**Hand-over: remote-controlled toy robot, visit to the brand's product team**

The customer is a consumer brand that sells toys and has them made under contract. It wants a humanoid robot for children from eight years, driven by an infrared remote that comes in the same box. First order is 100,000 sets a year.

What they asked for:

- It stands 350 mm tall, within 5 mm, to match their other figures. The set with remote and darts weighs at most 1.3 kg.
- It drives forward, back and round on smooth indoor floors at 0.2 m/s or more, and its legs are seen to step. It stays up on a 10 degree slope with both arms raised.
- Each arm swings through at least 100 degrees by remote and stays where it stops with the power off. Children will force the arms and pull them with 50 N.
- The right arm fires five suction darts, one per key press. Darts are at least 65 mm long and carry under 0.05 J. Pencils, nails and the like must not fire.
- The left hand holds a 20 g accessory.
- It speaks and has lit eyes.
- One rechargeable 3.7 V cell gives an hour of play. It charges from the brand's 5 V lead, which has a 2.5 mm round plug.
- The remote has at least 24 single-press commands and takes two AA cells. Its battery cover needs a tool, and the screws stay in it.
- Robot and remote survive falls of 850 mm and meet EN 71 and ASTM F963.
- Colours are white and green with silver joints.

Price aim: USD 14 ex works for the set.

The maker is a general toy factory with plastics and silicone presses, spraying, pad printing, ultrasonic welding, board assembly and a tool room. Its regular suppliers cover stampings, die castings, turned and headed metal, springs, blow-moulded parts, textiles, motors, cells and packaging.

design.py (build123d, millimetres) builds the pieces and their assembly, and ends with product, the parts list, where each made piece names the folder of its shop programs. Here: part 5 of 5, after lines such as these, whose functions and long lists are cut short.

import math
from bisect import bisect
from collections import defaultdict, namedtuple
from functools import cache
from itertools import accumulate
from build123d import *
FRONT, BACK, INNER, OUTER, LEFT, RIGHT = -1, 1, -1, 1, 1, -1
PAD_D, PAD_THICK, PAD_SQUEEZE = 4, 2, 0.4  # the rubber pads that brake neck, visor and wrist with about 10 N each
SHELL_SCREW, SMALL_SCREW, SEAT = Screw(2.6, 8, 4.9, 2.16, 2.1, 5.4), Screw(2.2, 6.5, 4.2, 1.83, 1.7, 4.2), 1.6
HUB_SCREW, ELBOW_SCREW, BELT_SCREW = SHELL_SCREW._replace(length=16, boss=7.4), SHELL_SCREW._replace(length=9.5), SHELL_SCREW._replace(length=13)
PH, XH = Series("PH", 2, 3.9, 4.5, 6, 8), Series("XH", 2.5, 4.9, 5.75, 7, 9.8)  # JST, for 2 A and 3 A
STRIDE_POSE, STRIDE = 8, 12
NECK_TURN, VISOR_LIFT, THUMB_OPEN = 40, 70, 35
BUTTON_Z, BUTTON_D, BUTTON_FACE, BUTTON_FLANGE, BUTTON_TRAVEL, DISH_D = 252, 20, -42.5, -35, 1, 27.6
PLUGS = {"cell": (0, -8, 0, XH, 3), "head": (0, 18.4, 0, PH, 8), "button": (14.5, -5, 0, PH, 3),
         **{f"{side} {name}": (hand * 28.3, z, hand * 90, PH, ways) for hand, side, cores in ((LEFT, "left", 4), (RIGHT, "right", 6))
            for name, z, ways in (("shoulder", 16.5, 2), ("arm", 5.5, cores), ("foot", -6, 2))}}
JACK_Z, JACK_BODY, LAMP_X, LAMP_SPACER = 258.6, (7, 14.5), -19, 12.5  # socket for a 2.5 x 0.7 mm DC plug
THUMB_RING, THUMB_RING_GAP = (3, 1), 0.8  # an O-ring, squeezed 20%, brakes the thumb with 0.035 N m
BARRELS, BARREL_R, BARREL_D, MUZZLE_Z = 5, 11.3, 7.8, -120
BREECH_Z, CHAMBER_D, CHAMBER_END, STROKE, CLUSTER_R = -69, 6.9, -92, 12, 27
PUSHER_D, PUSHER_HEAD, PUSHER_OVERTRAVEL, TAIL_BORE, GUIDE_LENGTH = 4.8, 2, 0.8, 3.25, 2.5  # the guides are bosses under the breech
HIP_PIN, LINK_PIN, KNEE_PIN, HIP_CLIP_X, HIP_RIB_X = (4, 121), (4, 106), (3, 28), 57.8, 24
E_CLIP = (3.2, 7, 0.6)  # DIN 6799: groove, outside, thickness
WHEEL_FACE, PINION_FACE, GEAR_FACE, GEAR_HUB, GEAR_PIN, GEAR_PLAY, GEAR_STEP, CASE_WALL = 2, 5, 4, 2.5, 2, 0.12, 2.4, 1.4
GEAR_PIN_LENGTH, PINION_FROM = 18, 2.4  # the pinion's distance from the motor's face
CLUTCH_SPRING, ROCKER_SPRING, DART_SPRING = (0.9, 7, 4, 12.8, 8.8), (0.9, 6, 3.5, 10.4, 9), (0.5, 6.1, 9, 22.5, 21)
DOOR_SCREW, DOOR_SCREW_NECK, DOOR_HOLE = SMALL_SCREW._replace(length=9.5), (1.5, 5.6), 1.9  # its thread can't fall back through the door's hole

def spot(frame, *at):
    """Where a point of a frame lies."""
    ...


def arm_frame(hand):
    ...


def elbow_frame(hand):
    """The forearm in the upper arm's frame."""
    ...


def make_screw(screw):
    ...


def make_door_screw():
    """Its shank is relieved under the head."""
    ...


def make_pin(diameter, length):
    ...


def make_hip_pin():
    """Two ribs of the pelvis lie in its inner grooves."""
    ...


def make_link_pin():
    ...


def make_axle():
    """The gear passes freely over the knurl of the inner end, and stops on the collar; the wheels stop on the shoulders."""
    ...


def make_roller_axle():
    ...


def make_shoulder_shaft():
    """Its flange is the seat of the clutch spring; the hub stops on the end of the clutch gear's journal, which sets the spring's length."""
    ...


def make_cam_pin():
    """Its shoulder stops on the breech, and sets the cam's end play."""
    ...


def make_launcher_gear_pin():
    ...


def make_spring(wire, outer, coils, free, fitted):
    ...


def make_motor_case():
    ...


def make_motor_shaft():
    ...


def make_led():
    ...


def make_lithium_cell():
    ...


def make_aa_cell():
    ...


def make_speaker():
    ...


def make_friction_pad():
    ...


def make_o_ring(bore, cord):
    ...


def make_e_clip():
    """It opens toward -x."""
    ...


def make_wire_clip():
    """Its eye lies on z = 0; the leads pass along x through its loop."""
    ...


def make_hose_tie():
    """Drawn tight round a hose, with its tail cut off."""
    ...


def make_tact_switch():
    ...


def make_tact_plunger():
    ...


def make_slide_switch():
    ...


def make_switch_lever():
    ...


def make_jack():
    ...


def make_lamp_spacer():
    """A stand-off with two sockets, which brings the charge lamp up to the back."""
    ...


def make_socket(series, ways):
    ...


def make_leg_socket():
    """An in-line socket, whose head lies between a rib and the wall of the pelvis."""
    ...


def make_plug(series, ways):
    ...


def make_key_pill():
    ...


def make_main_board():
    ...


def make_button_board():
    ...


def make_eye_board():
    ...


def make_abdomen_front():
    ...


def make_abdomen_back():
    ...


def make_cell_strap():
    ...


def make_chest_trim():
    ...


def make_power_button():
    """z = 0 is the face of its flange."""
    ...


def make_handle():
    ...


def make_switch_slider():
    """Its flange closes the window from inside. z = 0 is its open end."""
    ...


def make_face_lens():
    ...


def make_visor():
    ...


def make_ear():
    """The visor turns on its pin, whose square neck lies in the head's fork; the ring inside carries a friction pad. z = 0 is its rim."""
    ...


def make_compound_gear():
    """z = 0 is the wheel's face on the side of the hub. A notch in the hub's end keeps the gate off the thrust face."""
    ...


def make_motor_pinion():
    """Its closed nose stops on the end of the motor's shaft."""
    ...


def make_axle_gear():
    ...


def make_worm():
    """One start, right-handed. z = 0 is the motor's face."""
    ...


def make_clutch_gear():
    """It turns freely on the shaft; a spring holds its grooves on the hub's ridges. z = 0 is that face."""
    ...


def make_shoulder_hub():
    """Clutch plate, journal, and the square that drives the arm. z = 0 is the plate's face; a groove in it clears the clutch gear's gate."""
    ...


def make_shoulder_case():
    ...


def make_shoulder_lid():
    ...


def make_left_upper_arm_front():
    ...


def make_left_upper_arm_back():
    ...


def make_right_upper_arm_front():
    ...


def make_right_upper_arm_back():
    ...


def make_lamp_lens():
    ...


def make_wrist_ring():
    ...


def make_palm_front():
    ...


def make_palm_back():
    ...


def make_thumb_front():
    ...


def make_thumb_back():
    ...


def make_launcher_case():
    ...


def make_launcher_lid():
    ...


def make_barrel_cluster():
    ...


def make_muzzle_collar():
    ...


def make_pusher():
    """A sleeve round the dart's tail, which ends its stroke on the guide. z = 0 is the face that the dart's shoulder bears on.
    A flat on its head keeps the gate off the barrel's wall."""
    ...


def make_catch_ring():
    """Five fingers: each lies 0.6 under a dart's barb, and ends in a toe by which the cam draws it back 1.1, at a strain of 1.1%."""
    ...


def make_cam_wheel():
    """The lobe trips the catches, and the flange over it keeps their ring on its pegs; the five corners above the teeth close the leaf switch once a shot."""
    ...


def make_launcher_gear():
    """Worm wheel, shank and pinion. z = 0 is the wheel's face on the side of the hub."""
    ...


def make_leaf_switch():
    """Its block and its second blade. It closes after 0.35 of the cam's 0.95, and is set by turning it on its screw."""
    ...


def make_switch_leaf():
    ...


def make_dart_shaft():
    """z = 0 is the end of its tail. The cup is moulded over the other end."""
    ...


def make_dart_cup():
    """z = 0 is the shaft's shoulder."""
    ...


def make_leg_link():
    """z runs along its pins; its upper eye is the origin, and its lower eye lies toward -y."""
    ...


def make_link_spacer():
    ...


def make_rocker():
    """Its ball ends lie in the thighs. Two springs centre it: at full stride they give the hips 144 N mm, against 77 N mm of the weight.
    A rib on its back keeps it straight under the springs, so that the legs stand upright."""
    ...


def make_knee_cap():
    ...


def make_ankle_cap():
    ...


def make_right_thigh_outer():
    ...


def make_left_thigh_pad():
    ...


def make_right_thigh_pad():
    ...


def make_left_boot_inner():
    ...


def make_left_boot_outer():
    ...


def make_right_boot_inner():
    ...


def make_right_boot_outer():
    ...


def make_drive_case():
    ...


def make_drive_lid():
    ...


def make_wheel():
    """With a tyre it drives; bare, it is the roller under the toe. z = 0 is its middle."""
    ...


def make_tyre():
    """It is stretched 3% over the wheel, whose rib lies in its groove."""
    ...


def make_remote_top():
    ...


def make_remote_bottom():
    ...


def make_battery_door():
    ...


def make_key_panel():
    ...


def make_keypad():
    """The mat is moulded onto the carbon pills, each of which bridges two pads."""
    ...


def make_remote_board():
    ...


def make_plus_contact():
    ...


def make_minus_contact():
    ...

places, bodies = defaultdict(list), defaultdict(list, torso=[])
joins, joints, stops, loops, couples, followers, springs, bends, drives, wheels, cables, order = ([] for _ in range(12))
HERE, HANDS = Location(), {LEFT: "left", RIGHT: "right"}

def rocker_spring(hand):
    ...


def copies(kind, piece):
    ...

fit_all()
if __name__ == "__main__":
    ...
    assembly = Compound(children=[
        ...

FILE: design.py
        *copies("Right thigh outer", make_right_thigh_outer()),  # Right thigh outer
        *copies("Left boot inner", make_left_boot_inner()),  # Left boot inner
        *copies("Left boot outer", make_left_boot_outer()),  # Left boot outer
        *copies("Right boot inner", make_right_boot_inner()),  # Right boot inner
        *copies("Right boot outer", make_right_boot_outer()),  # Right boot outer
        *copies("Link spacer", make_link_spacer()),  # Link spacer
        *copies("Remote top", make_remote_top()),  # Remote top
        *copies("Remote bottom", make_remote_bottom()),  # Remote bottom
        *copies("Battery door", make_battery_door()),  # Battery door
        *copies("Abdomen front", make_abdomen_front()),  # Abdomen front
        *copies("Abdomen back", make_abdomen_back()),  # Abdomen back
        *copies("Left upper arm front", make_left_upper_arm_front()),  # Left upper arm front
        *copies("Left upper arm back", make_left_upper_arm_back()),  # Left upper arm back
        *copies("Right upper arm front", make_right_upper_arm_front()),  # Right upper arm front
        *copies("Right upper arm back", make_right_upper_arm_back()),  # Right upper arm back
        *copies("Chest trim", make_chest_trim()),  # Chest trim
        *copies("Handle", make_handle()),  # Handle
        *copies("Palm front", make_palm_front()),  # Palm front
        *copies("Palm back", make_palm_back()),  # Palm back
        *copies("Thumb front", make_thumb_front()),  # Thumb front
        *copies("Thumb back", make_thumb_back()),  # Thumb back
        *copies("Left thigh pad", make_left_thigh_pad()),  # Left thigh pad
        *copies("Right thigh pad", make_right_thigh_pad()),  # Right thigh pad
        *copies("Leg link", make_leg_link()),  # Leg link
        *copies("Knee cap", make_knee_cap()),  # Knee cap
        *copies("Ankle cap", make_ankle_cap()),  # Ankle cap
        *copies("Wrist ring", make_wrist_ring()),  # Wrist ring
        *copies("Muzzle collar", make_muzzle_collar()),  # Muzzle collar
        *copies("Lamp lens", make_lamp_lens()),  # Lamp lens
        *copies("Power button", make_power_button()),  # Power button
        *copies("Barrel cluster", make_barrel_cluster()),  # Barrel cluster
        *copies("Switch slider", make_switch_slider()),  # Switch slider
        *copies("Visor", make_visor()),  # Visor
        *copies("Face lens", make_face_lens()),  # Face lens
        *copies("Ear", make_ear()),  # Ear
        *copies("Shoulder case", make_shoulder_case()),  # Shoulder case
        *copies("Shoulder lid", make_shoulder_lid()),  # Shoulder lid
        *copies("Launcher case", make_launcher_case()),  # Launcher case
        *copies("Launcher lid", make_launcher_lid()),  # Launcher lid
        *copies("Cell strap", make_cell_strap()),  # Cell strap
        *copies("Drive case", make_drive_case()),  # Drive case
        *copies("Drive lid", make_drive_lid()),  # Drive lid
        *copies("Wheel", make_wheel()),  # Wheel
        *copies("Key panel", make_key_panel()),  # Key panel
        *copies("Compound gear", make_compound_gear()),  # Compound gear
        *copies("Motor pinion", make_motor_pinion()),  # Motor pinion
        *copies("Axle gear", make_axle_gear()),  # Axle gear
        *copies("Clutch gear", make_clutch_gear()),  # Clutch gear
        *copies("Shoulder hub", make_shoulder_hub()),  # Shoulder hub
        *copies("Rocker", make_rocker()),  # Rocker
        *copies("Pusher", make_pusher()),  # Pusher
        *copies("Catch ring", make_catch_ring()),  # Catch ring
        *copies("Cam wheel", make_cam_wheel()),  # Cam wheel
        *copies("Launcher gear", make_launcher_gear()),  # Launcher gear
        *copies("Worm", make_worm()),  # Worm
        *copies("Hip pin", make_hip_pin()),  # Hip pin
        *copies("Link pin", make_link_pin()),  # Link pin
        *copies("Axle", make_axle()),  # Axle
        *copies("Roller axle", make_roller_axle()),  # Roller axle
        *copies("Shoulder shaft", make_shoulder_shaft()),  # Shoulder shaft
        *copies("Cam pin", make_cam_pin()),  # Cam pin
        *copies("Launcher gear pin", make_launcher_gear_pin()),  # Launcher gear pin
        *copies("Tyre", make_tyre()),  # Tyre
        *copies("Dart cup", make_dart_cup()),  # Dart cup
        *copies("Dart shaft", make_dart_shaft()),  # Dart shaft
        *copies("Keypad", make_keypad()),  # Keypad
        *copies("Main board", make_main_board()),  # Main board
        *copies("Button board", make_button_board()),  # Button board
        *copies("Eye board", make_eye_board()),  # Eye board
        *copies("Remote board", make_remote_board()),  # Remote board
        *copies("Clutch spring", make_spring(*CLUTCH_SPRING)),  # Clutch spring
        *copies("Dart spring", make_spring(*DART_SPRING)),  # Dart spring
        *copies("Left rocker spring", make_spring(*rocker_spring(LEFT))),  # Left rocker spring
        *copies("Right rocker spring", make_spring(*rocker_spring(RIGHT))),  # Right rocker spring
        *copies("Shell screw", make_screw(SHELL_SCREW)),  # Shell screw
        *copies("Small screw", make_screw(SMALL_SCREW)),  # Small screw
        *copies("Hub screw", make_screw(HUB_SCREW)),  # Hub screw
        *copies("Elbow screw", make_screw(ELBOW_SCREW)),  # Elbow screw
        *copies("Belt screw", make_screw(BELT_SCREW)),  # Belt screw
        *copies("Door screw", make_door_screw()),  # Door screw
        *copies("Gear pin", make_pin(GEAR_PIN, GEAR_PIN_LENGTH)),  # Gear pin
        *copies("Knee pin", make_pin(*KNEE_PIN)),  # Knee pin
        *copies("E-clip", make_e_clip()),  # E-clip
        *copies("Thumb ring", make_o_ring(*THUMB_RING)),  # Thumb ring
        *copies("Wire clip", make_wire_clip()),  # Wire clip
        *copies("Hose tie", make_hose_tie()),  # Hose tie
        *copies("Motor", make_motor_case()),  # Motor
        *copies("Motor shaft", make_motor_shaft()),  # Motor shaft
        *copies("Lithium cell", make_lithium_cell()),  # Lithium cell
        *copies("AA cell", make_aa_cell()),  # AA cell
        *copies("Speaker", make_speaker()),  # Speaker
        *copies("Friction pad", make_friction_pad()),  # Friction pad
        *copies("Tact switch", make_tact_switch()),  # Tact switch
        *copies("Tact switch plunger", make_tact_plunger()),  # Tact switch plunger
        *copies("Slide switch", make_slide_switch()),  # Slide switch
        *copies("Slide switch lever", make_switch_lever()),  # Slide switch lever
        *copies("Charge socket", make_jack()),  # Charge socket
        *copies("Red lamp", make_led()),  # Red lamp
        *copies("Green lamp", make_led()),  # Green lamp
        *copies("Infrared lamp", make_led()),  # Infrared lamp
        *copies("Lamp spacer", make_lamp_spacer()),  # Lamp spacer
        *copies("Leaf switch", make_leaf_switch()),  # Leaf switch
        *copies("Leaf switch blade", make_switch_leaf()),  # Leaf switch blade
        *copies("Plus contact", make_plus_contact()),  # Plus contact
        *copies("Minus contact", make_minus_contact()),  # Minus contact
        *copies("Key pill", make_key_pill()),  # Key pill
        *copies("XH3 socket", make_socket(XH, 3)),  # XH3 socket
        *copies("XH3 plug", make_plug(XH, 3)),  # XH3 plug

        *copies("PH2 socket", make_socket(PH, 2)),  # PH2 socket
        *copies("PH2 plug", make_plug(PH, 2)),  # PH2 plug
        *copies("PH3 socket", make_socket(PH, 3)),  # PH3 socket
        *copies("PH3 plug", make_plug(PH, 3)),  # PH3 plug
        *copies("PH4 socket", make_socket(PH, 4)),  # PH4 socket
        *copies("PH4 plug", make_plug(PH, 4)),  # PH4 plug
        *copies("PH6 socket", make_socket(PH, 6)),  # PH6 socket
        *copies("PH6 plug", make_plug(PH, 6)),  # PH6 plug
        *copies("PH8 socket", make_socket(PH, 8)),  # PH8 socket
        *copies("PH8 plug", make_plug(PH, 8)),  # PH8 plug
        *copies("Leg socket", make_leg_socket()),  # Leg socket
    ])

    def made(material, finish, *kinds):
        return {kind: {"folder": kind.lower().replace(" ", "_"), "material": material, "finish": finish} for kind in kinds}

    def unit(name, finish, grams, **more):
        return {"bought": name, "finish": finish, "grams": grams, **more}

    def standard(name, *sizes, **more):
        return {"bought": f"{name} " + "x".join(map(str, sizes)), **more}

    motor = "brushed DC motor, size 130, 3.7 V, 9000 rpm, 1 mN m, stall 1.2 A, knurled shaft, with 100 nF"
    tact, switch, leaf = "long-travel tactile switch 6 x 6 x 5, 1.3 mm, 12 V 50 mA", "slide switch, 30 V 3 A", "leaf switch, 12 V 50 mA"
    pieces = {
        **made("ABS", "white plastic", "Chest front", "Chest back", "Pelvis front", "Pelvis back", "Neck", "Head front", "Head back", "Left forearm front",
               "Left forearm back", "Right forearm front", "Right forearm back", "Muzzle rim", "Left thigh inner", "Left thigh outer", "Right thigh inner",
               "Right thigh outer", "Left boot inner", "Left boot outer", "Right boot inner", "Right boot outer", "Link spacer", "Remote top", "Remote bottom",
               "Battery door"),
        **made("ABS", "silver paint", "Abdomen front", "Abdomen back", "Left upper arm front", "Left upper arm back", "Right upper arm front", "Right upper arm back"),
        **made("ABS", "#6cbe28 plastic", "Chest trim", "Handle", "Palm front", "Palm back", "Thumb front", "Thumb back", "Left thigh pad", "Right thigh pad", "Leg link",
               "Knee cap", "Ankle cap"),
        **made("PC", "#0b3d24 plastic", "Wrist ring", "Muzzle collar", "Lamp lens", "Power button", "Barrel cluster"),
        **made("ABS", "#0b3d24 plastic", "Switch slider"),
        **made("PC", "#15181a plastic", "Visor", "Face lens", "Ear"),
        **made("ABS", "black plastic", "Shoulder case", "Shoulder lid", "Launcher case", "Launcher lid", "Cell strap"),
        **made("PA6", "black plastic", "Drive case", "Drive lid"),
        **made("PP", "black plastic", "Wheel"),
        **made("ABS", "#4b4f52 plastic", "Key panel"),
        **made("acetal (POM)", "#f1efe4 plastic", "Compound gear", "Motor pinion", "Axle gear", "Clutch gear", "Shoulder hub", "Rocker", "Pusher", "Catch ring",
               "Cam wheel", "Launcher gear"),
        **made("PA6", "#f1efe4 plastic", "Worm"),
        **made("bolt steel 23MnB4", "nickel", "Hip pin", "Link pin", "Axle", "Roller axle", "Shoulder shaft", "Cam pin", "Launcher gear pin"),
        **made("TPE", "black rubber", "Tyre"),
        **made("TPE", "red rubber", "Dart cup"),
        **made("PP", "orange plastic", "Dart shaft"),
        **made("silicone", "#2fa53a plastic", "Keypad"),
        **made("FR4", "green", "Main board", "Button board", "Eye board", "Remote board"),
        **made("stainless steel 304", "stainless steel", "Clutch spring", "Dart spring", "Left rocker spring", "Right rocker spring"),
        **{kind: standard("TAPPING", *screw[:2]) for kind, screw in (
            ("Shell screw", SHELL_SCREW), ("Small screw", SMALL_SCREW), ("Hub screw", HUB_SCREW), ("Elbow screw", ELBOW_SCREW), ("Belt screw", BELT_SCREW))},
        "Door screw": unit("captive tapping screw 2.2 x 9.5, relieved shank", "nickel", 0.3, material="steel",
                           threads=[{"male": True, "d": DOOR_SCREW.d, "pitch": -0.8, "from": [0, 0, -DOOR_SCREW_NECK[1]], "to": [0, 0, -DOOR_SCREW.length]}]),
        "Gear pin": standard("ISO2338", GEAR_PIN, GEAR_PIN_LENGTH), "Knee pin": standard("ISO2338", *KNEE_PIN),
        "E-clip": standard("DIN6799", E_CLIP[0]), "Thumb ring": standard("ORING", *THUMB_RING),
        "Wire clip": unit("nylon P-clip for a 3 mm cable, M2 eye", "white plastic", 0.1, material="PA6"),
        "Hose tie": unit("nylon cable tie 2.5 x 60", "black plastic", 0.1, material="PA6"),
        "Motor": unit(motor, "zinc steel", 16), "Motor shaft": unit(motor, "steel", 0.8),
        "Lithium cell": unit("18500 lithium-ion cell, 3.7 V 1200 mAh, with protection circuit and thermistor", "blue plastic", 34),
        "AA cell": {"bought": "CELL AA"},
        "Speaker": unit("speaker 27 mm, 8 ohm 0.5 W", "zinc steel", 6),
        "Friction pad": standard("FOOT", PAD_D, PAD_THICK),
        "Tact switch": unit(tact, "black plastic", 0.2), "Tact switch plunger": unit(tact, "black plastic", 0.05),
        "Slide switch": unit(switch, "zinc steel", 1), "Slide switch lever": unit(switch, "black plastic", 0.2),
        "Leaf switch": unit(leaf, "black plastic", 0.3), "Leaf switch blade": unit(leaf, "phosphor bronze", 0.07, material="phosphor bronze", flexible=True),
        "Charge socket": unit("DC socket 2.5 x 0.7, 5 V 1 A, upright", "black plastic", 1),
        "Red lamp": standard("LED", 3, finish="red plastic"), "Green lamp": standard("LED", 3, finish="green plastic"), "Infrared lamp": standard("LED", 3, finish="clear"),
        "Lamp spacer": unit(f"LED stand-off socket 4.5 x {LAMP_SPACER}", "black plastic", 0.2),
        "Plus contact": unit("AA battery contact, plus, with solder leg", "nickel", 0.4, material="spring steel"),
        "Minus contact": unit("AA battery contact, conical spring 9 mm free, with solder leg", "nickel", 0.5, material="spring steel", flexible=True),
        "Key pill": unit("carbon pill 4 x 0.5, conductive silicone, under 100 ohm", "black rubber", 0.01, material="silicone"),
        **{f"{series.name}{ways} {part}": unit(f"JST {series.name} {part}, {ways} ways", "white plastic", 0.05 * ways, material="PA6")
           for *_, series, ways in PLUGS.values() for part in ("socket", "plug")},
        "Leg socket": unit("in-line socket for a JST PH plug, 2 ways", "white plastic", 0.3, material="PA6"),
    }
    pieces["Catch ring"]["flexible"] = True
    arm = {hand: arm_frame(hand) * elbow_frame(hand) for hand in HANDS}
    shots = [f"pusher {k + 1}" for k in range(BARRELS)]
    product = {
        "name": "Remote-controlled toy robot with dart launcher",
        "yearly": 100000,
        "pieces": pieces, "bodies": dict(bodies), "joins": joins, "joints": joints, "stops": stops, "loops": loops, "couples": couples,
        "followers": followers, "springs": springs, "bends": bends, "drives": drives,
        "tools": [{"on": "Palm front-1", "at": spot(arm[LEFT], -5, 0, -128), "payload_kg": 0.02},
                  {"on": "Barrel cluster-1", "at": spot(arm[RIGHT], 0, 0, MUZZLE_Z), "payload_kg": 0.005}],
        "rolls": {"along": (0, -1, 0), "wheels": wheels},
        "beside": ["Remote bottom-1", *(f"Dart {part}-{k + 1}" for part in ("shaft", "cup") for k in range(BARRELS))],
        # Supply: the cell gives 3.7 V through a 3 A plug, a 3 A resettable fuse and the main switch; all five motors, sound and eyes take 2.2 A,
        # and the controller starts the motors in turn.
        # It is charged at 0.28 A from 5 V at the socket, behind a diode, between 8 and 44 C. Remote: 3 V from two AA cells, behind a MOSFET.
        # Five motors, 0.37 A running and 1.2 A at stall: each has a 1.8 A bridge and a resettable fuse that holds 0.5 A, and a pair of leads.
        # The launcher's bridge brakes its motor within 7 degrees of the cam. The wheel motors' leads have a second plug at the hip.
        # Launcher motor, leaf switch (an input) and both lamps (a transistor): through the hoses.
        # Eyes, infrared receiver and speaker (a voice chip, 0.5 W): eight cores through the neck. Power button: an input.
        "cables": cables,
        "order": order,
        "show": [{"move": {"power button": BUTTON_TRAVEL, **dict.fromkeys(shots, STROKE - PUSHER_OVERTRAVEL)}, "seconds": 0.2},
                 {"light": True, "move": {"power button": 0, "visor": VISOR_LIFT}, "seconds": 0.8},
                 {"move": {"roll": 40, "left hip": -2 * STRIDE_POSE, "left shoulder": 70, "right shoulder": -55, "neck": 25}, "seconds": 1.4},
                 {"move": {"roll": 80, "left hip": 0, "wrist": 90, "thumb": THUMB_OPEN, "right shoulder": 10, "neck": -25}, "seconds": 1.4},
                 *({"move": {"launcher": -360 * k / BARRELS, shot: 0}, "seconds": 0.25, "steady": True} for k, shot in enumerate(reversed(shots), 1)),
                 {"move": {"roll": 0, "left shoulder": 0, "right shoulder": 0, "wrist": 0, "thumb": 0, "neck": 0, "visor": 0}, "seconds": 1.4}],
        "spec": {"size": [None, None, 350], "grams": 1150, "volts": 3.7, "run_hours": 1},  # the mass is an estimate: 1000 g for the robot and 150 g for remote and darts
    }
